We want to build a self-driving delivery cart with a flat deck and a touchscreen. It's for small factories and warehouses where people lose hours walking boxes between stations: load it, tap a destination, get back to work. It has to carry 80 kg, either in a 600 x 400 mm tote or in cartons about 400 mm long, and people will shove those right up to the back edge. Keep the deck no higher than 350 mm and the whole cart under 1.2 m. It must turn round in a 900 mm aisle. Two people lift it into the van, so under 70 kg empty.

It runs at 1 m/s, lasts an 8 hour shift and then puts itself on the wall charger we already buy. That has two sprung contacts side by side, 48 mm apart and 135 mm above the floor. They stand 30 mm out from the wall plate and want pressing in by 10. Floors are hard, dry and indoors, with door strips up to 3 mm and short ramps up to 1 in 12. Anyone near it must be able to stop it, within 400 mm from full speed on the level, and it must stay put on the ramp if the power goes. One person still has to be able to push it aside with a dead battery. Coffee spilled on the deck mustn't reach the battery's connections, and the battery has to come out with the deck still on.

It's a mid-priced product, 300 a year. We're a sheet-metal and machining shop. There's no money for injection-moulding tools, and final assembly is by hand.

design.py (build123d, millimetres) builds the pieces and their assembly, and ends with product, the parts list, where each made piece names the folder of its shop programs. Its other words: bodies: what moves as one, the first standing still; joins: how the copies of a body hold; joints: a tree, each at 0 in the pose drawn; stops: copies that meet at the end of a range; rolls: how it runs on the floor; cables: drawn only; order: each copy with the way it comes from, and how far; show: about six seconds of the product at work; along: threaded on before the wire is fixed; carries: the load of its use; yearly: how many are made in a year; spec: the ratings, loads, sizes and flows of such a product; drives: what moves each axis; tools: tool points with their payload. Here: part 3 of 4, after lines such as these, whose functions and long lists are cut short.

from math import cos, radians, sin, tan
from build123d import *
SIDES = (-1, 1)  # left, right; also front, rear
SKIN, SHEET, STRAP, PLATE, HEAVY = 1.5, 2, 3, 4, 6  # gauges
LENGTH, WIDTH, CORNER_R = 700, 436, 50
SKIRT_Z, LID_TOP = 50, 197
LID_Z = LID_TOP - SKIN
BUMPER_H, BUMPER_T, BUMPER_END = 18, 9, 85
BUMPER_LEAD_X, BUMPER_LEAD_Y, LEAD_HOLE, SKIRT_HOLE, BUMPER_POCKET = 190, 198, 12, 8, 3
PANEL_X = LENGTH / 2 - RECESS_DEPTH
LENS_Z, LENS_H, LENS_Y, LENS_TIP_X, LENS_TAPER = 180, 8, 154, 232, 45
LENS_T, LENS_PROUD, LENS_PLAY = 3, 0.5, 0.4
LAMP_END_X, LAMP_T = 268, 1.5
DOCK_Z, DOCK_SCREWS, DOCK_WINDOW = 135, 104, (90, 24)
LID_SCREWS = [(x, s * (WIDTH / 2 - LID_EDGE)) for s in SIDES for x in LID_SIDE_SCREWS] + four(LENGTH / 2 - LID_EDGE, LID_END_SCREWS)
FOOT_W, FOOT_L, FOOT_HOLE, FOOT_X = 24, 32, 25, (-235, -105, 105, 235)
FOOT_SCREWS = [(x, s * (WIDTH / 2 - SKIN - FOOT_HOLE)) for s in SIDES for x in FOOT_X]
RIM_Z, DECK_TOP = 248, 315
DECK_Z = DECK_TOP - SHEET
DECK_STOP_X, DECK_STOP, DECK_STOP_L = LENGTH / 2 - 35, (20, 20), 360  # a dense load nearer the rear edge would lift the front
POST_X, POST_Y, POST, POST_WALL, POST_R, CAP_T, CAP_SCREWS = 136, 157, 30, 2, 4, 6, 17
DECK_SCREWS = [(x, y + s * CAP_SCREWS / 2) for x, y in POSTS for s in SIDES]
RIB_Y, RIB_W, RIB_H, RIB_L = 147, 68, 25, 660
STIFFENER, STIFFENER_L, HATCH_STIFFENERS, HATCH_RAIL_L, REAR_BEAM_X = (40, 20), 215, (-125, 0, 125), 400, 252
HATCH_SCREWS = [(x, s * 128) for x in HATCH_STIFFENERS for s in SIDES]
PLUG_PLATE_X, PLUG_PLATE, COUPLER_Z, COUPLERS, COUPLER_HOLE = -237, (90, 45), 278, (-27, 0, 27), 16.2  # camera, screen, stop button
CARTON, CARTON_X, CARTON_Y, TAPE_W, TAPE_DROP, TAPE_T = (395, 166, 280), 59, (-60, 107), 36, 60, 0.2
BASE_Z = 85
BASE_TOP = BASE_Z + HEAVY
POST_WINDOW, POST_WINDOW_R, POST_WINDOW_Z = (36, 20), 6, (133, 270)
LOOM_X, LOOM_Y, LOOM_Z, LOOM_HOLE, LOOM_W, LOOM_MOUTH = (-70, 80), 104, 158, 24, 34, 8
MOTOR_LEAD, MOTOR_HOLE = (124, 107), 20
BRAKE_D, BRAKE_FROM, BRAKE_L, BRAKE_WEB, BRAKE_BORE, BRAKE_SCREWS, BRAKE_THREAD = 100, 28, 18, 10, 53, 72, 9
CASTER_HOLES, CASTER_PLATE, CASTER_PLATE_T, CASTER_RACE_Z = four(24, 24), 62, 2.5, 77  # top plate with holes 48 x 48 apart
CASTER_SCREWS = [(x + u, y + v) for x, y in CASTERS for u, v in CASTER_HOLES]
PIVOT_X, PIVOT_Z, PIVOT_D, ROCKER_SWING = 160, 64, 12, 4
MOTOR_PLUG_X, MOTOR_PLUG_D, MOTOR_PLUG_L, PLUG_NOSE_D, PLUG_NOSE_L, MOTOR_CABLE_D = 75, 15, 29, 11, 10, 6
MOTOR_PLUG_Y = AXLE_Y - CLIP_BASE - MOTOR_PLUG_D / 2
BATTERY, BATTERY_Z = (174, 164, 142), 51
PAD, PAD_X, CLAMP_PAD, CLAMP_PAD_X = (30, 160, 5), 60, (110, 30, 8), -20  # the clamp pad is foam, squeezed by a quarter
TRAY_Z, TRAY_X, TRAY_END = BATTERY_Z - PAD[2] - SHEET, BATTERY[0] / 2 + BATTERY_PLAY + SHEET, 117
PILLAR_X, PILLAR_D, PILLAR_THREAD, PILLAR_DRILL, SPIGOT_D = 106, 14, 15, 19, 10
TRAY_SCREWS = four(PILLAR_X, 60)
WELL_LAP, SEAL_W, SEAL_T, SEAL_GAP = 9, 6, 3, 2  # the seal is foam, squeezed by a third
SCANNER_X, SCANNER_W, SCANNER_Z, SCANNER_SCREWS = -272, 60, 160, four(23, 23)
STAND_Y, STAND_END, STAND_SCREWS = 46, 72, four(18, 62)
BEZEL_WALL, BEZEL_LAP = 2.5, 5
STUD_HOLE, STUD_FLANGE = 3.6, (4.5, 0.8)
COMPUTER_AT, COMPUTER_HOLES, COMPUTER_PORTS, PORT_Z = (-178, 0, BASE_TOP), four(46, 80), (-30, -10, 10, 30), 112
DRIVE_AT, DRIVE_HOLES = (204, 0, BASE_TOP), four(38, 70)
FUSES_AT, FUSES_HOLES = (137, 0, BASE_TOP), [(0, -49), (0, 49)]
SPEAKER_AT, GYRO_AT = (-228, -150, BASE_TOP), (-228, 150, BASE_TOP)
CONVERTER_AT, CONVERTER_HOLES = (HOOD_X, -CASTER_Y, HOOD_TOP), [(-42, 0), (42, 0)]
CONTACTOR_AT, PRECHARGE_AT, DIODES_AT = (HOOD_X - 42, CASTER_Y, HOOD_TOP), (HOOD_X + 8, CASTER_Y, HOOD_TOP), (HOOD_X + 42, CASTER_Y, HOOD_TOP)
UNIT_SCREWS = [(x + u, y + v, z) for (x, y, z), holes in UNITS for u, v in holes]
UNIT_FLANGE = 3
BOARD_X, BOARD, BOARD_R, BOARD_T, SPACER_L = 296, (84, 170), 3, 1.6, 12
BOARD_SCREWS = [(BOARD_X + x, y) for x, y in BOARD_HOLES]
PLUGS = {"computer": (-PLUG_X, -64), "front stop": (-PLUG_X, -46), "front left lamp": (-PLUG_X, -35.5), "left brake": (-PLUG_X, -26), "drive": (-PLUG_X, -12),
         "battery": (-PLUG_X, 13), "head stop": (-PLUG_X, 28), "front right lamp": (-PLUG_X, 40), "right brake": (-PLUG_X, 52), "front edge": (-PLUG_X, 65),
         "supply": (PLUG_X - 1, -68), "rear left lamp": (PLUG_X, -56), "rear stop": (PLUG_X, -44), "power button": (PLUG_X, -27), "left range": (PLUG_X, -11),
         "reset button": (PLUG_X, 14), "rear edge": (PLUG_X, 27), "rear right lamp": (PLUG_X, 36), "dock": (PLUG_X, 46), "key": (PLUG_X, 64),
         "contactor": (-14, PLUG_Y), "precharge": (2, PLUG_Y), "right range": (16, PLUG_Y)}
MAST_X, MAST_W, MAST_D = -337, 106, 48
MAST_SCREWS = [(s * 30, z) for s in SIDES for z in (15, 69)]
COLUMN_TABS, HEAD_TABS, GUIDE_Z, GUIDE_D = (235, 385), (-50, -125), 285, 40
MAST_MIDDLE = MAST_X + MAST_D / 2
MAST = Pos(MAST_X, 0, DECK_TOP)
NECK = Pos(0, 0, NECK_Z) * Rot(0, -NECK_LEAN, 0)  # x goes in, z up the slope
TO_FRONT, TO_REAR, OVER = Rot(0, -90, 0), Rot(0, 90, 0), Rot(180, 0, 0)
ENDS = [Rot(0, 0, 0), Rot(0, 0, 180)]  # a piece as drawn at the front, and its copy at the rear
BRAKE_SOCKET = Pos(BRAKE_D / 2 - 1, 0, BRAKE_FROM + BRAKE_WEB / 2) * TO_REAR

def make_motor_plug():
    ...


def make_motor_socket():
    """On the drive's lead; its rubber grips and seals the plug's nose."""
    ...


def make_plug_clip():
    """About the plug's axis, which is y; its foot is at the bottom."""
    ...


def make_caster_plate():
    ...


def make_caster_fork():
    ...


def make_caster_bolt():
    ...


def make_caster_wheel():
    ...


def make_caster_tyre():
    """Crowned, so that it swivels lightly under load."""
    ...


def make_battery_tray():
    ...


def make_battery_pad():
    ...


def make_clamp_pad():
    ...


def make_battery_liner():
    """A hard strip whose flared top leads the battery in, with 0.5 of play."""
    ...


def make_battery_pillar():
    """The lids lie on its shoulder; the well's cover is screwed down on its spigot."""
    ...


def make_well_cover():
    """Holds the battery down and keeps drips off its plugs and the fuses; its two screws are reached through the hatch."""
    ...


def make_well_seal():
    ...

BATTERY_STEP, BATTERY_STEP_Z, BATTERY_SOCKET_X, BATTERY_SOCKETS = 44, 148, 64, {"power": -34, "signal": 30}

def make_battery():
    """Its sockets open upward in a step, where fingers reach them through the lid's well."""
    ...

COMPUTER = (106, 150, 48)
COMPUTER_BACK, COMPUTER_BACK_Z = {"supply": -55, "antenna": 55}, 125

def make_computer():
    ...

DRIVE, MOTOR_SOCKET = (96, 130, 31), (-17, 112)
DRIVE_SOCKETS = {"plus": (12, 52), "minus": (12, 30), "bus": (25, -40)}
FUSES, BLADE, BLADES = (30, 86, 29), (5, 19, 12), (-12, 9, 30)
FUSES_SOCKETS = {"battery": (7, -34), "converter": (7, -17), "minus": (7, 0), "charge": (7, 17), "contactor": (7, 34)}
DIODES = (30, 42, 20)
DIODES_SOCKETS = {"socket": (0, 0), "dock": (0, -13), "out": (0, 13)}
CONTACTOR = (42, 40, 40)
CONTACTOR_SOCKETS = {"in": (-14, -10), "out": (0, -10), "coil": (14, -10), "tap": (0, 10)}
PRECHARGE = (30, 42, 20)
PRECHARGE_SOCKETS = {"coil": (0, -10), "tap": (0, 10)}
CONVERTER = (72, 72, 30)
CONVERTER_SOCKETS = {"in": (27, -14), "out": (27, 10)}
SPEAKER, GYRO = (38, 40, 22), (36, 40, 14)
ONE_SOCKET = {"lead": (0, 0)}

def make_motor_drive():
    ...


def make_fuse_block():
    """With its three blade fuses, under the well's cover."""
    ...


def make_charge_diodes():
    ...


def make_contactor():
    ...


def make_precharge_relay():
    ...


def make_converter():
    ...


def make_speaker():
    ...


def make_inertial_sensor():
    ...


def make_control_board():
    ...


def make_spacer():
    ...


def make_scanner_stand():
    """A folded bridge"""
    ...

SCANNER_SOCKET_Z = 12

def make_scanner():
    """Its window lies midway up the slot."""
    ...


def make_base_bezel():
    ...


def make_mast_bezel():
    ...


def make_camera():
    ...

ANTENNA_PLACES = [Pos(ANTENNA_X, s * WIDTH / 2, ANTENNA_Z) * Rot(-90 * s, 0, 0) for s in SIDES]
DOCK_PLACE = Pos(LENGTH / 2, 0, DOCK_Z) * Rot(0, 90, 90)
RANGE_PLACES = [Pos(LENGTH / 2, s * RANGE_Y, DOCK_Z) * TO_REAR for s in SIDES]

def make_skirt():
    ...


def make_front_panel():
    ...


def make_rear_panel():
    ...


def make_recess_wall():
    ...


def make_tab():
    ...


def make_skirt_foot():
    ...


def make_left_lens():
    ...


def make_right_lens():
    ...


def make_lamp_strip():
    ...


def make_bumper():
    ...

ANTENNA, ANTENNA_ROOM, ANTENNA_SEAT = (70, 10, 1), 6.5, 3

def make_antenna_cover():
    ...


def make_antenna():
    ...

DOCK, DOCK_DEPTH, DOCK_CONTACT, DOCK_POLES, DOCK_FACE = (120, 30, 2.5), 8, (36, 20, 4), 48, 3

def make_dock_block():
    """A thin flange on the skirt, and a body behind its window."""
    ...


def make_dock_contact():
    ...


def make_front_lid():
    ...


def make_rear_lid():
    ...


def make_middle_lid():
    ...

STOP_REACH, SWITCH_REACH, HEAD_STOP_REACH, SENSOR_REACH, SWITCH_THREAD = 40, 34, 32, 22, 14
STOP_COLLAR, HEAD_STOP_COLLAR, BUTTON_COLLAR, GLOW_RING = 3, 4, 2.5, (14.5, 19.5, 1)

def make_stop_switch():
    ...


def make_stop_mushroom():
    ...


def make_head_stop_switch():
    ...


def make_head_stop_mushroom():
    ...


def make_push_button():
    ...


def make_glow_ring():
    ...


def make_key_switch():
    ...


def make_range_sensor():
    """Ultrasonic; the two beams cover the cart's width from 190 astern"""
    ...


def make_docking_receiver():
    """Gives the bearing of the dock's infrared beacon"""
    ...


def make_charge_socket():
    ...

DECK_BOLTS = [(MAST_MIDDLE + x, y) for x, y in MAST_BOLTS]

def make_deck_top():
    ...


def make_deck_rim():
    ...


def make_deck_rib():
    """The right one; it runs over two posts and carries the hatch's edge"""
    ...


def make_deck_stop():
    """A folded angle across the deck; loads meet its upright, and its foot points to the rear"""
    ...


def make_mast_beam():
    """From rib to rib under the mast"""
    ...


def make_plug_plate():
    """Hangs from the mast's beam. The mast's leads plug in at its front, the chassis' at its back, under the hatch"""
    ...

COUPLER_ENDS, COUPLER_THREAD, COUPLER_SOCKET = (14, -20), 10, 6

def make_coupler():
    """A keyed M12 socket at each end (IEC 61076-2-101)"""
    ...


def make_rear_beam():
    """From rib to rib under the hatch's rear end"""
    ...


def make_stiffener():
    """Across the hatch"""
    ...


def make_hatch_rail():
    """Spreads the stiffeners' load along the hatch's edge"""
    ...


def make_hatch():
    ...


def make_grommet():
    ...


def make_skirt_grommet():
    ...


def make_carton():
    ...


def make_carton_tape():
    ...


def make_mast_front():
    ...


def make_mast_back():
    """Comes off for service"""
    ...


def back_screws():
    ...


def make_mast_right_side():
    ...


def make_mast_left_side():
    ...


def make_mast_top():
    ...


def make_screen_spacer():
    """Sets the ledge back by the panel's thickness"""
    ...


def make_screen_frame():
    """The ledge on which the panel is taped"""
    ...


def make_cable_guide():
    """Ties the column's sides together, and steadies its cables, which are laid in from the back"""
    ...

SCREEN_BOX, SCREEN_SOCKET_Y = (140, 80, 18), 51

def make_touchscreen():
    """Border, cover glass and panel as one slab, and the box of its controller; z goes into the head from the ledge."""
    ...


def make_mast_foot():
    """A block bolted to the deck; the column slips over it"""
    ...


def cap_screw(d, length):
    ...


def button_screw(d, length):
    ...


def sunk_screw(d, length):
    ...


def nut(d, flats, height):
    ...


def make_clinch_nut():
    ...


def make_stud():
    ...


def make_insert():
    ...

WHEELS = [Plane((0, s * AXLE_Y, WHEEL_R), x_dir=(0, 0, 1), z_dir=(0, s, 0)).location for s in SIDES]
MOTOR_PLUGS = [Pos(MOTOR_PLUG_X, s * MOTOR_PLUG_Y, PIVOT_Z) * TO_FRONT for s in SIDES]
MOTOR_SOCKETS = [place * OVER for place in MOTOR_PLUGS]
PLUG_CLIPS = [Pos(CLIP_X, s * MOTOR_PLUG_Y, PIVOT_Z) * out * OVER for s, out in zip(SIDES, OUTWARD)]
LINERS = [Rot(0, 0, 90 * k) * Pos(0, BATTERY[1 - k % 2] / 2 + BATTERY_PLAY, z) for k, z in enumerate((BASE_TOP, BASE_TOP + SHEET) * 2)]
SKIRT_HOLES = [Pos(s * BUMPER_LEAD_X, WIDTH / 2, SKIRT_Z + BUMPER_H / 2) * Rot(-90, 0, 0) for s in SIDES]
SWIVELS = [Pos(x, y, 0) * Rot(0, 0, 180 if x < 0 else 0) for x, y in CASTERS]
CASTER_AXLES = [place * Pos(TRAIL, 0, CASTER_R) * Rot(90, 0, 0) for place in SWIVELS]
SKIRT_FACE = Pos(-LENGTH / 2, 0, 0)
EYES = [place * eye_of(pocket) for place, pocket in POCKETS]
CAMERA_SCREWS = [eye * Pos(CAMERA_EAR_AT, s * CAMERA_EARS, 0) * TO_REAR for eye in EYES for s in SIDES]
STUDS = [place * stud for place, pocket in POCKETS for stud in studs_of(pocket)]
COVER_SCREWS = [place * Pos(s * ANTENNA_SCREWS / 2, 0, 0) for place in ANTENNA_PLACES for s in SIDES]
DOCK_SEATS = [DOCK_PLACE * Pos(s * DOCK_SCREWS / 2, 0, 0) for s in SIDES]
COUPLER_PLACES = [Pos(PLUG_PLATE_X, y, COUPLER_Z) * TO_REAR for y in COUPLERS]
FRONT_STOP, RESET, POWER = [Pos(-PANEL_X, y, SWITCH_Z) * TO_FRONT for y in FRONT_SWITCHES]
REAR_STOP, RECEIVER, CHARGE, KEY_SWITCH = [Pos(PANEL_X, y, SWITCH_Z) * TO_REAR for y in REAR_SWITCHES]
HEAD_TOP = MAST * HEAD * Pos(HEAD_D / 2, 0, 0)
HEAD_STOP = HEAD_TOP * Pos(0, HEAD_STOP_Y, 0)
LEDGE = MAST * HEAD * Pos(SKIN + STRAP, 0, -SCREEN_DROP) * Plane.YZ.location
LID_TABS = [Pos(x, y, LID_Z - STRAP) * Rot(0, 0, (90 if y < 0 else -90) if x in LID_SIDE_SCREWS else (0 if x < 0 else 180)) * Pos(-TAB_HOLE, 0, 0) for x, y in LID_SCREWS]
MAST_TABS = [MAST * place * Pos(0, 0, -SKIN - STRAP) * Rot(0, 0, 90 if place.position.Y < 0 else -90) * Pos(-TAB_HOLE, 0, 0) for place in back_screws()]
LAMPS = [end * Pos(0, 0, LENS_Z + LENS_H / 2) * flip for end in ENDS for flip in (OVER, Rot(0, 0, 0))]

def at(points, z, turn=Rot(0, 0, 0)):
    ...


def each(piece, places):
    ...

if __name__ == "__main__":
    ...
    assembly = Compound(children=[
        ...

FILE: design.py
        *each(cap_screw(4, 35), [place * Pos(0, s * BRAKE_SCREWS / 2, 0) * OVER for place in WHEELS for s in SIDES]),  # Brake screw
        *each(make_plug_clip(), PLUG_CLIPS),  # Plug clip
        *each(sunk_screw(4, 12), [place * Pos(0, 0, -MOTOR_PLUG_D / 2) for place in PLUG_CLIPS]),  # Clip screw
        *each(make_motor_plug(), MOTOR_PLUGS),  # Motor plug
        *each(make_motor_socket(), MOTOR_SOCKETS),  # Motor socket
        *each(make_caster_plate(), SWIVELS),  # Caster plate
        *each(make_caster_fork(), SWIVELS),  # Caster fork
        *each(make_caster_bolt(), CASTER_AXLES),  # Caster bolt
        *each(make_caster_wheel(), CASTER_AXLES),  # Caster wheel
        *each(make_caster_tyre(), CASTER_AXLES),  # Caster tyre
        *each(button_screw(6, 10), at(CASTER_SCREWS, BASE_Z - CASTER_PLATE_T, OVER)),  # Caster screw
        Pos(0, 0, TRAY_Z) * make_battery_tray(),  # Battery tray-1
        *each(button_screw(5, 8), at(TRAY_SCREWS, BASE_TOP + SHEET)),  # Tray screw
        *each(make_battery_pad(), at([(-PAD_X, 0), (PAD_X, 0)], TRAY_Z + SHEET)),  # Battery pad
        Pos(CLAMP_PAD_X, 0, LID_TOP + SEAL_GAP) * make_clamp_pad(),  # Clamp pad-1
        *each(make_battery_pillar(), at([(-PILLAR_X, 0), (PILLAR_X, 0)], BASE_TOP + SHEET)),  # Battery pillar
        *each(button_screw(6, 20), [Pos(s * PILLAR_X, 0, BASE_Z) * OVER for s in SIDES]),  # Pillar screw
        Pos(0, 0, BATTERY_Z) * make_battery(),  # Battery-1
        *each(make_battery_liner(), LINERS),  # Battery liner
        Pos(0, 0, LID_TOP + SEAL_GAP) * make_well_cover(),  # Well cover-1
        Pos(0, 0, LID_TOP + SEAL_GAP) * make_well_seal(),  # Well seal-1
        *each(button_screw(6, 16), [Pos(s * PILLAR_X, 0, LID_TOP + SEAL_GAP + STRAP) for s in SIDES]),  # Well screw
        Pos(*COMPUTER_AT) * make_computer(),  # Computer-1
        Pos(*DRIVE_AT) * make_motor_drive(),  # Motor drive-1
        Pos(*FUSES_AT) * make_fuse_block(),  # Fuse block-1
        Pos(*CONTACTOR_AT) * make_contactor(),  # Contactor-1
        Pos(*PRECHARGE_AT) * make_precharge_relay(),  # Precharge relay-1
        Pos(*DIODES_AT) * make_charge_diodes(),  # Charge diodes-1
        Pos(*CONVERTER_AT) * make_converter(),  # Converter-1
        Pos(*SPEAKER_AT) * make_speaker(),  # Speaker-1
        Pos(*GYRO_AT) * make_inertial_sensor(),  # Inertial sensor-1
        *each(cap_screw(4, 8), [Pos(x, y, z + UNIT_FLANGE) for x, y, z in UNIT_SCREWS] + at([(SCANNER_X + x, y) for x, y in STAND_SCREWS], BASE_TOP + SHEET)),  # Unit screw
        *each(make_spacer(), at(BOARD_SCREWS, BASE_TOP)),  # Spacer
        Pos(BOARD_X, 0, BASE_TOP + SPACER_L) * make_control_board(),  # Control board-1
        *each(button_screw(3, 6), at(BOARD_SCREWS, BASE_TOP + SPACER_L + BOARD_T)),  # Board screw
        Pos(SCANNER_X, 0, BASE_TOP) * make_scanner_stand(),  # Scanner stand-1
        Pos(SCANNER_X, 0, SCANNER_Z) * make_scanner(),  # Laser scanner-1
        *each(button_screw(3, 8), at([(SCANNER_X + x, y) for x, y in SCANNER_SCREWS], SCANNER_Z - SHEET, OVER)),  # Scanner screw
        make_skirt(),  # Skirt-1
        *each(make_recess_wall(), [end * Pos(-PANEL_X, 0, 0) for end in ENDS]),  # Recess wall
        Pos(-PANEL_X, 0, 0) * make_front_panel(),  # Front panel-1
        Pos(PANEL_X - SKIN, 0, 0) * make_rear_panel(),  # Rear panel-1
        *each(make_tab(), LID_TABS + MAST_TABS),  # Tab
        *each(make_skirt_foot(), [Pos(x, y, BASE_TOP) * Rot(0, 0, 90 if y < 0 else -90) * Pos(-FOOT_HOLE, 0, 0) for x, y in FOOT_SCREWS]),  # Skirt foot

        *each(button_screw(5, 8), at(FOOT_SCREWS, BASE_TOP + STRAP)),  # Skirt screw
        *each(make_left_lens(), ENDS),  # Left lens
        *each(make_right_lens(), ENDS),  # Right lens
        *each(make_lamp_strip(), LAMPS),  # Lamp strip
        *each(make_bumper(), [end * Pos(0, 0, SKIRT_Z) for end in ENDS]),  # Bumper
        *each(make_skirt_grommet(), [place * Pos(0, 0, -SKIN) for place in SKIRT_HOLES]),  # Skirt grommet
        *each(make_stop_switch(), [FRONT_STOP, REAR_STOP]),  # Stop switch
        *each(make_stop_mushroom(), [place * Pos(0, 0, STOP_COLLAR) for place in (FRONT_STOP, REAR_STOP)]),  # Stop mushroom
        *each(make_push_button(), [POWER, RESET]),  # Push button
        POWER * Pos(0, 0, BUTTON_COLLAR - GLOW_RING[2]) * make_glow_ring(),  # Power ring-1
        RESET * Pos(0, 0, BUTTON_COLLAR - GLOW_RING[2]) * make_glow_ring(),  # Reset ring-1
        CHARGE * make_charge_socket(),  # Charge socket-1
        KEY_SWITCH * make_key_switch(),  # Key switch-1
        RECEIVER * make_docking_receiver(),  # Docking receiver-1
        *each(nut(22, 26, 4), [place * Pos(0, 0, -SKIN - 4) for place in (FRONT_STOP, RESET, POWER, REAR_STOP, RECEIVER, CHARGE, KEY_SWITCH)]),  # Panel nut
        *each(make_range_sensor(), RANGE_PLACES),  # Range sensor
        *each(nut(18, 24, 4), [place * Pos(0, 0, -SKIN - 4) for place in RANGE_PLACES]),  # Sensor nut
        *each(make_antenna_cover(), ANTENNA_PLACES),  # Antenna cover
        *each(make_antenna(), [place * Pos(0, 0, ANTENNA_ROOM) for place in ANTENNA_PLACES]),  # Antenna
        DOCK_PLACE * make_dock_block(),  # Dock block-1
        *each(make_dock_contact(), [DOCK_PLACE * Pos(s * DOCK_POLES / 2, 0, DOCK_FACE - DOCK_CONTACT[2]) for s in SIDES]),  # Dock contact
        *each(make_clinch_nut(), [place * Pos(0, 0, -SKIN) * OVER for place in COVER_SCREWS + DOCK_SEATS]),  # Clinch nut
        *each(cap_screw(3, 6), [place * Pos(0, 0, ANTENNA_SEAT) for place in COVER_SCREWS]),  # Cover screw
        *each(sunk_screw(3, 6), [place * Pos(0, 0, DOCK[2]) for place in DOCK_SEATS]),  # Dock screw
        SKIRT_FACE * make_base_bezel(),  # Base bezel-1
        MAST * NECK * make_mast_bezel(),  # Mast bezel-1
        *each(make_camera(), EYES),  # Depth camera
        *each(make_insert(), CAMERA_SCREWS),  # Insert
        *each(button_screw(3, 6), [place * Pos(0, 0, 2) for place in CAMERA_SCREWS]),  # Camera screw
        *each(make_stud(), STUDS),  # Stud
        *each(nut(3, 5.5, 4), [place * Pos(0, 0, BEZEL_WALL) for place in STUDS]),  # Bezel nut
        Pos(0, 0, LID_Z) * make_front_lid(),  # Front lid-1
        Pos(0, 0, LID_Z) * make_middle_lid(),  # Middle lid-1
        Pos(0, 0, LID_Z) * make_rear_lid(),  # Rear lid-1
        *each(button_screw(3, 5), at(LID_SCREWS, LID_TOP)),  # Lid screw
        Pos(0, 0, DECK_Z) * make_deck_top(),  # Deck top-1
        Pos(0, 0, RIM_Z) * make_deck_rim(),  # Deck rim-1
        Pos(DECK_STOP_X, 0, DECK_TOP) * make_deck_stop(),  # Deck stop-1
        *each(make_deck_rib(), [end * Pos(0, RIB_Y, DECK_Z) for end in ENDS]),  # Deck rib
        Pos(0, 0, DECK_Z) * make_mast_beam(),  # Mast beam-1
        Pos(PLUG_PLATE_X, 0, DECK_Z - HEAVY) * Plane.YZ.location * make_plug_plate(),  # Plug plate-1
        *each(make_coupler(), COUPLER_PLACES),  # Coupler
        *each(nut(16, 19, 3), [place * Pos(0, 0, -STRAP - 3) for place in COUPLER_PLACES]),  # Coupler nut
        *each(make_stiffener(), [Pos(x, 0, DECK_Z) for x in HATCH_STIFFENERS]),  # Stiffener
        *each(make_hatch_rail(), [Pos(0, s * (STIFFENER_L + PLATE) / 2, DECK_Z) * Rot(90, 0, 0) for s in SIDES]),  # Hatch rail
        Pos(REAR_BEAM_X, 0, DECK_Z) * make_rear_beam(),  # Rear beam-1
        *each(sunk_screw(5, 10), at(DECK_SCREWS, DECK_Z)),  # Deck screw
        Pos(0, 0, DECK_Z) * make_hatch(),  # Hatch-1
        *each(sunk_screw(3, 6), at(HATCH_SCREWS, DECK_TOP)),  # Hatch screw
        Pos(MAST_MIDDLE, 0, DECK_Z - HEAVY) * make_grommet(),  # Grommet-1
        Pos(MAST_MIDDLE, 0, DECK_TOP) * make_mast_foot(),  # Mast foot-1
        *each(cap_screw(8, 20), at(DECK_BOLTS, DECK_Z - HEAVY, OVER)),  # Mast bolt
        MAST * make_mast_front(),  # Mast front-1
        MAST * make_mast_left_side(),  # Mast left side-1
        MAST * make_mast_right_side(),  # Mast right side-1
        HEAD_TOP * make_mast_top(),  # Mast top-1
        MAST * Pos(0, 0, GUIDE_Z) * make_cable_guide(),  # Cable guide-1
        LEDGE * Pos(0, 0, -STRAP) * make_screen_spacer(),  # Screen spacer-1
        LEDGE * make_screen_frame(),  # Screen frame-1
        LEDGE * make_touchscreen(),  # Touchscreen-1
        HEAD_STOP * make_head_stop_switch(),  # Head stop switch-1
        HEAD_STOP * Pos(0, 0, HEAD_STOP_COLLAR) * make_head_stop_mushroom(),  # Head stop mushroom-1
        HEAD_STOP * Pos(0, 0, -SKIN - 3) * nut(16, 19, 3),  # Head stop nut-1
        MAST * make_mast_back(),  # Mast back-1
        *each(button_screw(4, 10), [MAST * Pos(x, y, z) * turn for x, turn in ((0, TO_FRONT), (MAST_D, TO_REAR)) for y, z in MAST_SCREWS]),  # Mast screw
        *each(button_screw(3, 5), [MAST * place for place in back_screws()]),  # Back screw
        *each(make_carton(), [Pos(CARTON_X, y, DECK_TOP + CARTON[2] / 2) for y in CARTON_Y]),  # Carton
        *each(make_carton_tape(), [Pos(CARTON_X, y, DECK_TOP + CARTON[2]) for y in CARTON_Y]),  # Carton tape
    ])


# ---------------------------------------------------------------- wiring

def wire(d, colour, *corners, moving=None, bend=3.5):
    """A cable along straight runs, with corners rounded to bend diameters. moving: (body, how many of its first corners ride on it)."""
    points = [c.position if isinstance(c, Location) else Vector(c) for c in corners]
    ways = [(b - a).normalized() for a, b in zip(points, points[1:])]
    stations = [(0, points[0], ways[0])]
    for k, (before, after) in enumerate(zip(ways, ways[1:]), 1):
        lead = bend * d * tan(radians(before.get_angle(after)) / 2) + 0.5
        stations += [(k, points[k] - before * lead, before), (k, points[k] + after * lead, after)]
    stations.append((len(ways), points[-1], ways[-1]))
    return {"d": d, "finish": f"{colour} rubber",
            "through": [[moving[0] if moving and k < moving[1] else "frame", [round(v, 2) for v in p], [round(v, 3) for v in way]] for k, p, way in stations]}


def from_board(plug, z):
    """Out of a plug on the control board and up to height z."""
    x, y = PLUGS[plug]
    return [(BOARD_X + x, y, BASE_TOP + SPACER_L + BOARD_T + 1), (BOARD_X + x, y, z)]


def into(unit, size, socket, z):
    """From height z down into a socket on top of a unit."""
    x, y = unit[0] + socket[0], unit[1] + socket[1]
    return [(x, y, z), (x, y, unit[2] + size[2] + 3)]


def fuses(socket, z):
    return into(FUSES_AT, FUSES, FUSES_SOCKETS[socket], z)


def contactor(socket, z):
    return into(CONTACTOR_AT, CONTACTOR, CONTACTOR_SOCKETS[socket], z)


def precharge(socket, z):
    return into(PRECHARGE_AT, PRECHARGE, PRECHARGE_SOCKETS[socket], z)


def diodes(socket, z):
    return into(DIODES_AT, DIODES, DIODES_SOCKETS[socket], z)


def converter(socket, z):
    return into(CONVERTER_AT, CONVERTER, CONVERTER_SOCKETS[socket], z)


def drive(socket, z):
    return into(DRIVE_AT, DRIVE, DRIVE_SOCKETS[socket], z)


def battery(socket, z):
    return [(BATTERY_SOCKET_X, BATTERY_SOCKETS[socket], height) for height in (z, BATTERY_STEP_Z + 3)]


def loom(side, lane, end=LOOM_X[0] - 30):
    """Forward past the battery through the brackets' eyes, in one of six lanes round their middle, or with lane None in the middle."""
    across, up = (0, 0) if lane is None else (6 * cos(radians(60 * lane)), 6 * sin(radians(60 * lane)))
    return [(x, side * (LOOM_Y + across), LOOM_Z + up) for x in (LOOM_X[1] + 45, end)]


def port(side, number, reach):
    """Straight into one of the computer's ports."""
    x = COMPUTER_AT[0] + COMPUTER_PORTS[number]
    return [(x, side * reach, PORT_Z), (x, side * (COMPUTER[1] / 2 + 3), PORT_Z)]


def computer_back(socket):
    return [(COMPUTER_AT[0] + COMPUTER[0] / 2 + out, COMPUTER_BACK[socket], COMPUTER_BACK_Z) for out in (25, 3)]


def switch(place, reach, run):
    return [place * Pos(0, 0, -reach - run), place * Pos(0, 0, 3 - reach)]


def lamp(end, side):
    y, z = side * (WIDTH / 2 - LENS_T + LENS_PROUD - LAMP_T), LENS_Z + LENS_H / 2
    return [(end * 215, side * 190, z - 6), (end * (LAMP_END_X - 20), y, z), (end * LAMP_END_X, y, z)]


def edge(end, z):
    low = SKIRT_Z + BUMPER_H / 2
    return [(end * BUMPER_LEAD_X, BUMPER_LEAD_Y, z), (end * BUMPER_LEAD_X, BUMPER_LEAD_Y, low), (end * BUMPER_LEAD_X, WIDTH / 2 + BUMPER_POCKET, low)]


def antenna(k):
    return [ANTENNA_PLACES[k] * Pos(0, 0, z) for z in (ANTENNA_ROOM - ANTENNA[2], -18)]


def up_the_post(side, x, coupler):
    """In at a front post's lower window, out at its upper one, and into the back of a coupler."""
    y, across = side * (POST_Y + 6), COUPLERS[coupler]
    return [(x - POST_X, y, POST_WINDOW_Z[0] - 6), (x - POST_X, y, COUPLER_Z), (x - POST_X, across, COUPLER_Z), COUPLER_PLACES[coupler] * Pos(0, 0, COUPLER_ENDS[0] - COUPLER_SOCKET)]


def up_the_mast(coupler, x, y):
    """From the front of a coupler, through the mast's foot and its cable guide."""
    ends = [COUPLER_PLACES[coupler] * Pos(0, 0, COUPLER_ENDS[1] + z) for z in (COUPLER_SOCKET, -8)]
    return [*ends, (MAST_MIDDLE + x, y, COUPLER_Z), (MAST_MIDDLE + x, y, DECK_TOP + GUIDE_Z + 25)]


def wheel_leads(k, hand):
    """The motor's lead, which the encoder's joins in the axle, rides on the rocker as far as its plug; the drive's lead rises near the pivot, so it hardly moves.
    The brake's lead is left 100 long, so that it is unplugged with the rocker let down."""
    s, hub, rocker = SIDES[k], WHEELS[k], f"{hand} rocker"
    x, y, (socket_x, z) = MOTOR_LEAD[0], s * MOTOR_PLUG_Y, (DRIVE_AT[0] + MOTOR_SOCKET[0], MOTOR_SOCKET[1])
    plug, socket = [place * Pos(0, 0, MOTOR_PLUG_L) for place in (MOTOR_PLUGS[k], MOTOR_SOCKETS[k])]
    brake = [hub * BRAKE_SOCKET * Pos(0, 0, out) for out in (3, 42)]
    return [
        wire(MOTOR_CABLE_D, "black", hub * Pos(16, 0, 72), hub * Pos(-1.4, 0, 68), hub * Pos(0.4, 0, -19), plug * Pos(0, 0, 6), plug, moving=(rocker, 5), bend=3.1),
        wire(MOTOR_CABLE_D, "black", socket, (x, y, PIVOT_Z), (x, y, z), (socket_x, s * 97, z), (socket_x, s * (DRIVE[1] / 2 + 3), z), moving=(rocker, 1), bend=3.1),
        wire(1.5, "grey", hub * Pos(18, 3, 65), hub * Pos(2, 3, 67), hub * Pos(2, 3, 11), moving=(rocker, 3)),
        wire(4, "blue", *brake, *loom(s, 0, LOOM_X[1] - 45)[::-1], (228, s * 98, 160), *from_board(f"{hand} brake", 160)[::-1], moving=(rocker, 2)),
    ]


# Rails:
#   38.4 V, 30 A from the battery (own fuse, protection and thermistor) to the fuse block. The power button wakes the battery, and the board keeps it awake.
#   38.4 V, 25 A fuse -> contactor -> motor drive, 14 A peak to each motor. The precharge relay bridges the contactor through 22 ohm for 0.5 s before it closes.
#   38.4 V, 5 A fuse -> converter.
#   43.2 V, 10 A charging from the rear socket or the dock contacts -> diodes, which keep both dead to the touch -> 15 A fuse.
#   12 V, 10 A from the converter to the control board: computer 3 A (it feeds the scanner, screen, cameras, inertial sensor and speaker),
#   brakes 2 x 1 A, contactor and precharge coils 0.3 A, stop relays 0.1 A, lamps 0.4 A, range sensors and docking receiver 0.1 A. 3.3 V, 0.1 A on the board.
# Drivers and inputs:
#   Each motor, with its encoder, Hall sensors and thermistor: one channel of the motor drive, by one hybrid cable with an in-line plug.
#   Each brake: an output of the board, and an input for the switch that closes when it is shut, by one cable. The cart sets off only if both were shut.
#   Three stop buttons, the key and both bumper edges: two loops, each to a force-guided relay on the board. Either relay takes the supply from contactor and brakes,
#   and each opens one channel of the drive's safe torque off. They come in again only as the reset button is let go, with both brakes shut and no contact welded.
#   The brakes shut without supply: 20 N m give 286 N, as much as the motors at their peak, and twice what the laden cart, 142 kg, needs on 1 in 10.
#   For pushing, the key stays turned, opens both loops and frees the brakes until a stop button is pressed. Without supply, each brake's lever frees it.
#   Range sensors: two inputs of the board; the cart backs at 0.3 m/s at most. Docking receiver: the CAN bus.
#   Power button: an input of the board, which shuts the computer down and then lets the battery sleep. Drive and battery: the board's CAN bus. There is no fan.
# A supply lead with both its cores, and a plug with its socket, are each drawn as one
CABLES = [
    wire(8, "red", *battery("power", 183)[::-1], *fuses("battery", 183)),
    wire(5, "red", *fuses("contactor", 182)[::-1], *contactor("in", 182)),
    wire(5, "red", *contactor("out", 182)[::-1], *drive("plus", 182)),
    wire(5, "black", *fuses("minus", 146)[::-1], *drive("minus", 146)),
    wire(4, "red", *contactor("tap", 178)[::-1], *precharge("tap", 178)),
    wire(5, "red", *fuses("converter", 178)[::-1], *converter("in", 178)),
    wire(5, "red", *from_board("supply", 130), (312, -104, 171), *converter("out", 171)),
    wire(6, "orange", *switch(CHARGE, SWITCH_REACH, 30)[::-1], *diodes("socket", 179)),
    wire(6, "orange", DOCK_PLACE * Pos(0, 0, -DOCK_DEPTH), DOCK_PLACE * Pos(0, 0, -38), (314, 110, 164), *diodes("dock", 164)),
    wire(6, "orange", *diodes("out", 190)[::-1], *fuses("charge", 190)),
    wire(4, "grey", *from_board("key", 140), (284, 64, 150), *switch(KEY_SWITCH, SWITCH_REACH, 16)),
    wire(3, "grey", *from_board("dock", 156), (292, 22, 166), *switch(RECEIVER, SENSOR_REACH, 18)),
    wire(3, "grey", *from_board("left range", 128), (304, -30, 128), *switch(RANGE_PLACES[0], SENSOR_REACH, 22)),
    wire(3, "grey", *from_board("right range", DOCK_Z), *switch(RANGE_PLACES[1], SENSOR_REACH, 16)),
    wire(4, "grey", *from_board("battery", 160), (120, 26, 170), *battery("signal", 170)),
    wire(4, "grey", *from_board("drive", 142), *drive("bus", 142)),
    wire(3, "blue", *from_board("contactor", 148), (258, 98, 173), *contactor("coil", 173)),
    wire(3, "blue", *from_board("precharge", 153), *precharge("coil", 153)),
    *wheel_leads(0, "left"),
    *wheel_leads(1, "right"),
    wire(5, "black", *from_board("computer", 136), (230, -88, 136), *loom(-1, 4), *computer_back("supply")),
    wire(4, "yellow", *from_board("front stop", 146), (225, -84, 146), *loom(-1, 3), *switch(FRONT_STOP, STOP_REACH, 50)),
    wire(4, "yellow", *from_board("rear stop", 140), (272, -65, 146), *switch(REAR_STOP, STOP_REACH, 20)),
    wire(4, "yellow", *from_board("head stop", 136), (236, 80, 136), *loom(1, 4), (-141, 112, 130), *up_the_post(1, -5, 2)),
    wire(4, "grey", *from_board("power button", 152), (240, 76, 166), *loom(1, 2), (-200, 92, 164), *switch(POWER, SWITCH_REACH, 50)),
    wire(4, "grey", *from_board("reset button", 148), (240, 84, 156), *loom(1, 3), (-205, 75, 156), *switch(RESET, SWITCH_REACH, 40)),
    wire(3, "white", *from_board("front left lamp", 166), (225, -92, 166), *loom(-1, 1), (-190, -108, 166), *lamp(-1, -1)),
    wire(3, "white", *from_board("front right lamp", 170), (236, 96, 170), *loom(1, 1), (-185, 108, 166), *lamp(-1, 1)),
    wire(3, "white", *from_board("rear left lamp", 140), (338, -110, 148), (326, -186, 170), (240, -176, 186), *lamp(1, -1)),
    wire(3, "white", *from_board("rear right lamp", 134), (322, 54, 136), (324, 170, 150), (240, 180, 174), *lamp(1, 1)),
    wire(3, "black", *from_board("front edge", 144), (240, 100, 144), *loom(1, None), (-BUMPER_LEAD_X, 115, 156), *edge(-1, 156)),
    wire(3, "black", *from_board("rear edge", 126), (339, 46, 119), (336, 190, 126), *edge(1, 126)),
    wire(5, "blue", (SCANNER_X + SCANNER_W / 2 + 3, 0, SCANNER_Z + SCANNER_SOCKET_Z), (-208, 0, SCANNER_Z + SCANNER_SOCKET_Z), (-208, 106, SCANNER_Z + SCANNER_SOCKET_Z), *port(1, 0, 106)),
    wire(4, "black", EYES[0] * Pos(12, 0, 8), EYES[0] * Pos(12, 0, 30), (-313, 120, 136), *port(1, 1, 120)),
    wire(3, "grey", *into(GYRO_AT, GYRO, ONE_SOCKET["lead"], 135)[::-1], *port(1, 2, 130)),
    wire(6, "black", *port(1, 3, 96)[::-1], (-132, 125, 124), *up_the_post(1, 4, 1)),
    wire(3, "grey", *into(SPEAKER_AT, SPEAKER, ONE_SOCKET["lead"], 140)[::-1], (-208, -112, 140), *port(-1, 0, 112)),
    wire(2.5, "black", *antenna(0), (162, -195, 160), (160, -112, 150), *loom(-1, 5), (-188, -120, 154), *port(-1, 1, 120)),
    wire(2.5, "black", *antenna(1), (162, 195, 160), (160, 112, 150), *loom(1, 5, -86), (-96, 104, 132), *computer_back("antenna")),
    wire(4, "black", *port(-1, 3, 96)[::-1], (-POST_X, -125, 127), *up_the_post(-1, 0, 0)),
    wire(4, "black", *up_the_mast(0, -4, -5), (-310, 0, 760), EYES[1] * Pos(12, 0, 24), EYES[1] * Pos(12, 0, 8)),
    wire(6, "black", *up_the_mast(1, 5, 0), (-300, 20, 700), (-312, SCREEN_SOCKET_Y, 795), (-334, SCREEN_SOCKET_Y, 865),
         LEDGE * Pos(SCREEN_SOCKET_Y, -90, 12), LEDGE * Pos(SCREEN_SOCKET_Y, -SCREEN_BOX[1] / 2 - 3, 12)),
    wire(4, "yellow", *up_the_mast(2, -4, 5), (-310, 4, 665), (-298, -20, 720), (-312, -51, 795), (-330, -60, 865), *switch(HEAD_STOP, HEAD_STOP_REACH, 120)),
]


# ---------------------------------------------------------------- product

def named(piece, first, last=None):
    return [f"{piece}-{n}" for n in range(first, (last or first) + 1)]


def share(piece, k, count):
    """The k-th set of count copies."""
    return named(piece, k * count + 1, (k + 1) * count)


def one_of(k, *pieces):
    return [f"{piece}-{k + 1}" for piece in pieces]


def put(copies, way, travel):
    """way: a direction, or a place whose z points the way that the copies come from."""
    way = Plane(way).z_dir if isinstance(way, Location) else way
    return {"put": [copies] if isinstance(copies, str) else copies, "from": [round(v, 5) for v in way], "travel": travel}


def made(folder, material, finish):
    return {"folder": folder, "material": material, "finish": finish}


def bought(name, finish, grams, **more):
    return {"bought": name, "finish": finish, "grams": grams, **more}


def thread(male, d, pitch, start, end, x=0, y=0):
    return {"male": male, "d": d, "pitch": pitch, "from": [x, y, start], "to": [x, y, end]}


def joined(how, host, guests):
    return [[guest, host, how] for guest in guests]


S235, DC01, ALLOY, SOFT_ALLOY, C45 = "mild steel S235", "steel DC01", "aluminium 6061-T6", "aluminium 5052-H32", "steel C45"
WHITE, DECK_GREY, LID_BLACK, FRAME_GREY, HUB_BLACK = "#f4f4f4 paint", "#383838 paint", "#1c1c1c paint", "#2e2e2e paint", "#222222 paint"
BLACK, RED, LAMP_BLUE = "#202020 plastic", "#e0103a plastic", "#2743a3 plastic"
MOTOR = "frameless outer-rotor motor 90 x 32, 36 V 200 W, 5 N m rated, 10 N m peak, with Hall sensors and thermistor"
ENCODER = "ring encoder, 1024 lines, 5 V"
CASTER = "swivel caster 63 x 30, crowned polyurethane on ball bearings, 60 kg"
BRAKE = "spring-applied brake 100 x 18, 10 N m, released by 12 V 12 W, with latching hand release and armature switch"
STOP = "emergency stop switch 22 mm, 2 NC, twist release, 3 A"
SMALL_STOP = "emergency stop switch 16 mm, 2 NC, twist release, 3 A"
BUTTON = "push button switch 22 mm, 2 changeover, ring lit 12 V"
DOCK_UNIT = "charging contact plate, 2 poles, 60 V 20 A"
M22, M16 = [thread(True, 22, 1, 0, -SWITCH_THREAD)], [thread(True, 16, 1, 0, -SWITCH_THREAD)]

PIECES = {
    "Base plate": made("base_plate", S235, FRAME_GREY),
    "Long rib": made("long_rib", S235, FRAME_GREY),
    "Cross rib": made("cross_rib", S235, FRAME_GREY),
    "Short rib": made("short_rib", S235, FRAME_GREY),
    "Post": made("post", S235, FRAME_GREY),
    "Post cap": made("post_cap", S235, FRAME_GREY),
    "Pivot bracket": made("pivot_bracket", S235, FRAME_GREY),
    "Caster hood": made("caster_hood", S235, FRAME_GREY),
    "Wheel housing": made("wheel_housing", DC01, FRAME_GREY),
    "Housing wall": made("housing_wall", DC01, FRAME_GREY),
    "Loom bracket": made("loom_bracket", S235, FRAME_GREY),
    "Rocker": made("rocker", ALLOY, "aluminium"),
    "Axle clamp": made("axle_clamp", S235, "zinc steel"),
    "Pivot pin": made("pivot_pin", C45, "blackened steel"),
    "Caster saddle": made("caster_saddle", S235, "zinc steel"),
    "Bearing sleeve": made("bearing_sleeve", ALLOY, "aluminium"),
    "Axle": made("axle", C45, "blackened steel"),
    "Hub shell": made("hub_shell", ALLOY, HUB_BLACK),
    "Hub cover": made("hub_cover", ALLOY, HUB_BLACK),
    "Hub cap": made("hub_cap", ALLOY, HUB_BLACK),
    "Tyre": made("tyre", "rubber NR", "black rubber"),
    "Battery tray": made("battery_tray", DC01, "zinc steel"),
    "Battery pad": made("battery_pad", "rubber EPDM", "black rubber"),
    "Clamp pad": made("clamp_pad", "foam", "black rubber"),
    "Battery liner": made("battery_liner", "PVC", BLACK),
    "Battery pillar": made("battery_pillar", ALLOY, "aluminium"),
    "Well cover": made("well_cover", SOFT_ALLOY, LID_BLACK),
    "Control board": made("control_board", "FR4", "green plastic"),
    "Scanner stand": made("scanner_stand", DC01, LID_BLACK),
    "Skirt": made("skirt", DC01, WHITE),
    "Recess wall": made("recess_wall", DC01, WHITE),
    "Front panel": made("front_panel", DC01, WHITE),
    "Rear panel": made("rear_panel", DC01, WHITE),
    "Tab": made("tab", S235, WHITE),
    "Skirt foot": made("skirt_foot", S235, WHITE),
    "Left lens": made("left_lens", "acrylic", LAMP_BLUE),
    "Right lens": made("right_lens", "acrylic", LAMP_BLUE),
    "Antenna cover": made("antenna_cover", "PA12", WHITE),
    "Base bezel": made("base_bezel", "PA12", WHITE),
    "Mast bezel": made("mast_bezel", "PA12", WHITE),
    "Front lid": made("front_lid", SOFT_ALLOY, LID_BLACK),
    "Middle lid": made("middle_lid", SOFT_ALLOY, LID_BLACK),
    "Rear lid": made("rear_lid", SOFT_ALLOY, LID_BLACK),
    "Deck top": made("deck_top", DC01, DECK_GREY),
    "Deck rim": made("deck_rim", DC01, DECK_GREY),
    "Deck stop": made("deck_stop", DC01, DECK_GREY),
    "Deck rib": made("deck_rib", S235, DECK_GREY),
    "Mast beam": made("mast_beam", S235, DECK_GREY),
    "Plug plate": made("plug_plate", S235, DECK_GREY),
    "Rear beam": made("rear_beam", DC01, DECK_GREY),
    "Hatch rail": made("hatch_rail", S235, DECK_GREY),
    "Stiffener": made("stiffener", DC01, DECK_GREY),
    "Hatch": made("hatch", DC01, DECK_GREY),
    "Mast foot": made("mast_foot", ALLOY, "aluminium"),
    "Mast front": made("mast_front", DC01, WHITE),
    "Mast left side": made("mast_left_side", DC01, WHITE),
    "Mast right side": made("mast_right_side", DC01, WHITE),
    "Mast top": made("mast_top", DC01, WHITE),
    "Cable guide": made("cable_guide", S235, WHITE),
    "Screen spacer": made("screen_spacer", S235, WHITE),
    "Screen frame": made("screen_frame", DC01, WHITE),
    "Mast back": made("mast_back", DC01, WHITE),
    "Buffer": bought("polyurethane buffer 20 x 10, 90 Shore A, with M4 stud", "black rubber", 6, material="TPU", threads=[thread(True, 4, 0.7, 0, -6)]),
    "Bush": bought("flanged sintered bronze bush 12 x 16 x 14", "bronze", 12, material="sintered bronze"),
    "Brake body": bought(BRAKE, "zinc steel", 740, threads=[thread(False, 4, 0.7, BRAKE_FROM, BRAKE_FROM + BRAKE_THREAD, 0, s * BRAKE_SCREWS / 2) for s in SIDES]),
    "Brake disc": bought(BRAKE, "#6a5a48 plastic", 40),
    "Brake lever": bought(BRAKE, "#c0281e paint", 45),
    "Motor plug": bought("moulded in-line plug 15 mm, keyed, 3 poles 20 A and 9 signal poles", BLACK, 12, material="TPU"),
    "Motor socket": bought("moulded in-line socket 15 mm, keyed, 3 poles 20 A and 9 signal poles", "black rubber", 12, material="rubber"),
    "Plug clip": bought("nylon snap clip for 15 mm", BLACK, 2, material="PA6"),
    "Key": bought("parallel key DIN 6885 A 5 x 5 x 10", "steel", 1.8, material="steel C45"),
    "Stator": bought(MOTOR, "steel", 560),
    "Stator winding": bought(MOTOR, "copper", 350),
    "Magnet ring": bought(MOTOR, "steel", 410),
    "Encoder head": bought(ENCODER, "green plastic", 10),
    "Encoder ring": bought(ENCODER, BLACK, 10),
    "Cover bearing inner": {"bought": "BEARING 6003"},
    "Cover bearing outer": {"bought": "BEARING 6003"},
    "Shell bearing inner": {"bought": "BEARING 6002"},
    "Shell bearing outer": {"bought": "BEARING 6002"},
    "Caster plate": bought(CASTER, "zinc steel", 150),
    "Caster fork": bought(CASTER, "zinc steel", 130),
    "Caster bolt": bought(CASTER, "#2f7f8f paint", 25),
    "Caster wheel": bought(CASTER, "#a8a8a8 plastic", 60),
    "Caster tyre": bought(CASTER, "#f07818 plastic", 60),
    "Battery": bought("LiFePO4 battery 38.4 V 20 Ah with BMS protection, switch input, 40 A fuse and thermistor", "#23324a plastic", 7400),
    "Computer": bought("fanless computer 12 V 18 W with Wi-Fi", "aluminium", 850),
    "Motor drive": bought("dual servo motor driver 24-48 V, 15 A rated, 30 A peak, CAN, with two-channel safe torque off", BLACK, 430),
    "Fuse block": bought("fuse block with minus bus, 58 V, blade fuses 25, 15 and 5 A", BLACK, 130),
    "Charge diodes": bought("dual ideal diode module 60 V 20 A", BLACK, 40),
    "Contactor": bought("DC contactor 60 V 50 A with mirror contact, coil 12 V 3 W", "#d8d8d0 plastic", 160),
    "Precharge relay": bought("precharge relay with 22 ohm 10 W resistor and 3 A fuse, 60 V, coil 12 V 0.5 W", BLACK, 45),
    "Converter": bought("DC-DC converter 30-60 V to 12 V 10 A", "aluminium", 290),
    "Speaker": bought("boxed speaker 8 ohm 2 W", BLACK, 40),
    "Inertial sensor": bought("inertial sensor, 6 axes, USB 5 V", "#b03030 paint", 35),
    "Laser scanner": bought("laser scanner 905 nm, 270 degrees, 25 m, 12 V 2 W", "#141414 plastic", 170, threads=[thread(False, 3, 0.5, 0, 8, x, y) for x, y in SCANNER_SCREWS]),
    "Depth camera": bought("depth camera, 79 x 63 degrees, USB 5 V 2 W", "#383838 plastic", 45),
    "Touchscreen": bought("touchscreen display 10.1 inch, 12 V 6 W, with mounting tape", "#484848 plastic", 480),
    "Antenna": bought("adhesive Wi-Fi antenna 70 x 10", "green plastic", 3),
    "Lamp strip": bought("adhesive LED strip 12 V 1.2 W", "white plastic", 3),
    "Bumper": bought("adhesive safety edge switch, D profile 18 x 9, 8k2 end resistor, cut to length", "#363636 plastic", 170, material="rubber EPDM"),
    "Stop switch": bought(STOP, "#d0d0d0 plastic", 30, threads=M22),
    "Stop mushroom": bought(STOP, RED, 10),
    "Head stop switch": bought(SMALL_STOP, "#d0d0d0 plastic", 14, threads=M16),
    "Head stop mushroom": bought(SMALL_STOP, RED, 5),
    "Push button": bought(BUTTON, "stainless steel", 32, threads=M22),
    "Power ring": bought(BUTTON, "#2a7fc0 plastic", 0.2),
    "Reset ring": bought(BUTTON, "#4fae78 plastic", 0.2),
    "Key switch": bought("key switch 22 mm, 2 positions, maintained, 3 changeover, 5 A", "stainless steel", 40, threads=M22),
    "Docking receiver": bought("infrared docking receiver 22 mm, CAN, 12 V 0.4 W", "#141414 plastic", 15, threads=M22),
    "Range sensor": bought("ultrasonic range sensor M18, 60 degrees, 30 to 2000 mm, 0-10 V output, 12 V 0.4 W", BLACK, 12, threads=[thread(True, 18, 1, 0, -SWITCH_THREAD)]),
    "Sensor nut": bought("panel nut M18 x 1", "steel", 6, threads=[thread(False, 18, 1, 0, 4)]),
    "Charge socket": bought("charging socket 22 mm, 3 poles, 60 V 15 A", "stainless steel", 30, threads=M22),
    "Panel nut": bought("panel nut M22 x 1", "steel", 6, threads=[thread(False, 22, 1, 0, 4)]),
    "Head stop nut": bought("panel nut M16 x 1", "steel", 3, threads=[thread(False, 16, 1, 0, 3)]),
    "Coupler": bought("panel coupler M12, keyed, shielded, 2 A", "stainless steel", 22, threads=[thread(True, 16, 1, 0, -COUPLER_THREAD)]),
    "Coupler nut": bought("panel nut M16 x 1", "steel", 3, threads=[thread(False, 16, 1, 0, 3)]),
    "Dock block": bought(DOCK_UNIT, BLACK, 40),
    "Dock contact": bought(DOCK_UNIT, "copper", 25),
    "Spacer": bought("hexagon spacer M3 x 12, male and female", "brass", 2.5, threads=[thread(True, 3, 0.5, 0, -5), thread(False, 3, 0.5, SPACER_L, SPACER_L - 7)]),
    "Grommet": bought("rubber grommet for a 30 hole", "black rubber", 3, material="rubber"),
    "Small grommet": bought("split rubber grommet for a 12 hole", "black rubber", 1, material="rubber"),
    "Motor grommet": bought("split rubber grommet for a 20 hole", "black rubber", 2, material="rubber"),
    "Loom grommet": bought("split rubber grommet for a 24 hole", "black rubber", 2, material="rubber"),
    "Skirt grommet": bought("rubber grommet for an 8 hole", "black rubber", 0.4, material="rubber"),
    "Window grommet": bought("rubber edge grommet for a 36 x 20 hole", "black rubber", 1.5, material="rubber"),
    "Cable seal": bought("rubber cable seal, 6 cable in a 9 bore", "black rubber", 0.4, material="rubber"),
    "Carton": bought("shipping carton 395 x 166 x 280", "#d9a873 paint", 330, material="card", prop=True),
    "Carton tape": bought("packing tape 36 wide", "#5c3a1c plastic", 1, prop=True),
    "Well seal": bought("adhesive EPDM sponge tape 6 x 3, cut to length", "black rubber", 3, material="foam"),
    "Pivot clip": {"bought": "DIN6799 9"},
    "Clinch nut": {"bought": "CLINCH M3"},
    "Stud": bought("weld stud M3 x 8, ISO 13918", "steel", 0.45, material=S235, threads=[thread(True, 3, 0.5, STUD_FLANGE[1], 8)]),
    "Insert": {"bought": "INSERT M3x4"},
    "Bezel nut": {"bought": "ISO10511 M3"},
    "Clamp screw": {"bought": "ISO4762 M6x35"},
    "Saddle screw": {"bought": "ISO4762 M6x40"},
    "Brake screw": {"bought": "ISO4762 M4x35"},
    "Clip screw": {"bought": "ISO10642 M4x12"},
    "Hub cover screw": {"bought": "ISO7380 M3x10"},
    "Hub cap screw": {"bought": "ISO4762 M3x8", "finish": "blackened steel"},
    "Caster screw": {"bought": "ISO7380 M6x10"},
    "Tray screw": {"bought": "ISO7380 M5x8"},

    "Pillar screw": {"bought": "ISO7380 M6x20"},
    "Well screw": {"bought": "ISO7380 M6x16", "finish": "blackened steel"},
    "Unit screw": {"bought": "ISO4762 M4x8"},
    "Board screw": {"bought": "ISO7380 M3x6"},
    "Scanner screw": {"bought": "ISO7380 M3x8"},
    "Skirt screw": {"bought": "ISO7380 M5x8"},
    "Cover screw": {"bought": "ISO4762 M3x6"},
    "Dock screw": {"bought": "ISO10642 M3x6"},
    "Camera screw": {"bought": "ISO7380 M3x6"},
    "Lid screw": {"bought": "ISO7380 M3x5", "finish": "blackened steel"},
    "Deck screw": {"bought": "ISO10642 M5x10", "finish": "blackened steel"},
    "Hatch screw": {"bought": "ISO10642 M3x6", "finish": "blackened steel"},
    "Mast bolt": {"bought": "ISO4762 M8x20"},
    "Mast screw": {"bought": "ISO7380 M4x10", "finish": WHITE},
    "Back screw": {"bought": "ISO7380 M3x5", "finish": WHITE},
}

ABOVE, BELOW, AHEAD, BEHIND, LEFT, RIGHT = (0, 0, 1), (0, 0, -1), (-1, 0, 0), (1, 0, 0), (0, -1, 0), (0, 1, 0)
HANDS, CORNERS = ("left", "right"), ("front left", "front right", "rear left", "rear right")
PANELS, LENSES = ("Front panel-1", "Rear panel-1"), ("Left lens-1", "Right lens-1", "Left lens-2", "Right lens-2")
MAST_SIDES, CROSS_RIBS = ("Mast left side-1", "Mast right side-1"), ["Cross rib-1", "Short rib-1"]
CASTER_PARTS = ("Caster plate", "Caster fork", "Caster bolt", "Caster wheel", "Caster tyre")
bodies, joints, stops, drives, drive_steps = {"frame": []}, [], [], [], []

# Welds are MIG on the chassis and the deck's ribs and stop, TIG on skirt, rim and mast (dressed, with the edges broken), and capacitor discharge on the studs.
# Every screw in a metal thread is set with medium thread locker, which isn't listed as a join
joins = [
    *joined("weld", "Base plate-1", [*named("Long rib", 1, 2), *CROSS_RIBS, *named("Post", 1, 4), *named("Pivot bracket", 1, 2), *named("Caster hood", 1, 2),
                                     *named("Wheel housing", 1, 2), *named("Housing wall", 1, 2), *named("Loom bracket", 1, 4)]),
    *[[rib, other, "weld"] for rib in named("Long rib", 1, 2) for other in CROSS_RIBS],
    *[[*one_of(k, "Housing wall", "Wheel housing"), "weld"] for k in range(2)],
    *[[*one_of(k, "Post cap", "Post"), "weld"] for k in range(4)],
    *[[f"Recess wall-{k + 1}", other, "weld"] for k in range(2) for other in ("Skirt-1", PANELS[k])],
    *joined("weld", "Skirt-1", named("Tab", 1, 10) + named("Skirt foot", 1, 8) + named("Stud", 1, 2)),
    *joined("weld", "Deck top-1", ["Deck rim-1", "Deck stop-1", *named("Deck rib", 1, 2), "Mast beam-1", "Rear beam-1"]),
    *joined("weld", "Mast beam-1", [*named("Deck rib", 1, 2), "Plug plate-1"]),
    *joined("weld", "Rear beam-1", named("Deck rib", 1, 2)),
    *joined("weld", "Hatch-1", named("Stiffener", 1, 3) + named("Hatch rail", 1, 2)),
    *[[stiffener, rail, "weld"] for stiffener in named("Stiffener", 1, 3) for rail in named("Hatch rail", 1, 2)],
    *joined("weld", "Mast front-1", [*MAST_SIDES, "Mast top-1", "Screen spacer-1", *named("Stud", 3, 4)]),
    ["Screen frame-1", "Screen spacer-1", "weld"],
    *joined("weld", "Cable guide-1", MAST_SIDES),
    *joined("weld", "Mast top-1", MAST_SIDES),
    *joined("weld", MAST_SIDES[0], named("Tab", 11, 14)),
    *joined("weld", MAST_SIDES[1], named("Tab", 15, 18)),
    *joined("press", "Skirt-1", named("Clinch nut", 1, 6)),
    *joined("press", "Base bezel-1", named("Insert", 1, 2)),  # the inserts are knurled and melted in
    *joined("press", "Mast bezel-1", named("Insert", 3, 4)),
    *joined("glue", "Skirt-1", [*LENSES, *named("Bumper", 1, 2)]),  # the lenses with clear silicone, which also fills their play
    *[[f"Lamp strip-{k + 1}", lens_copy, "glue"] for k, lens_copy in enumerate(LENSES)],
    *[[*one_of(k, *pair), "glue"] for k in range(2) for pair in (("Antenna", "Antenna cover"), ("Carton tape", "Carton"))],
    ["Touchscreen-1", "Screen frame-1", "glue"],  # foam tape, as on bumpers, lamps and antenna
    *joined("glue", "Battery tray-1", named("Battery pad", 1, 2)),
    *joined("glue", "Well cover-1", ["Clamp pad-1", "Well seal-1"]),
    *joined("glue", "Base plate-1", ["Battery liner-1", "Battery liner-3"]),
    *joined("glue", "Battery tray-1", ["Battery liner-2", "Battery liner-4"]),
    *joined("rests", "Hatch-1", named("Carton", 1, 2)),
]
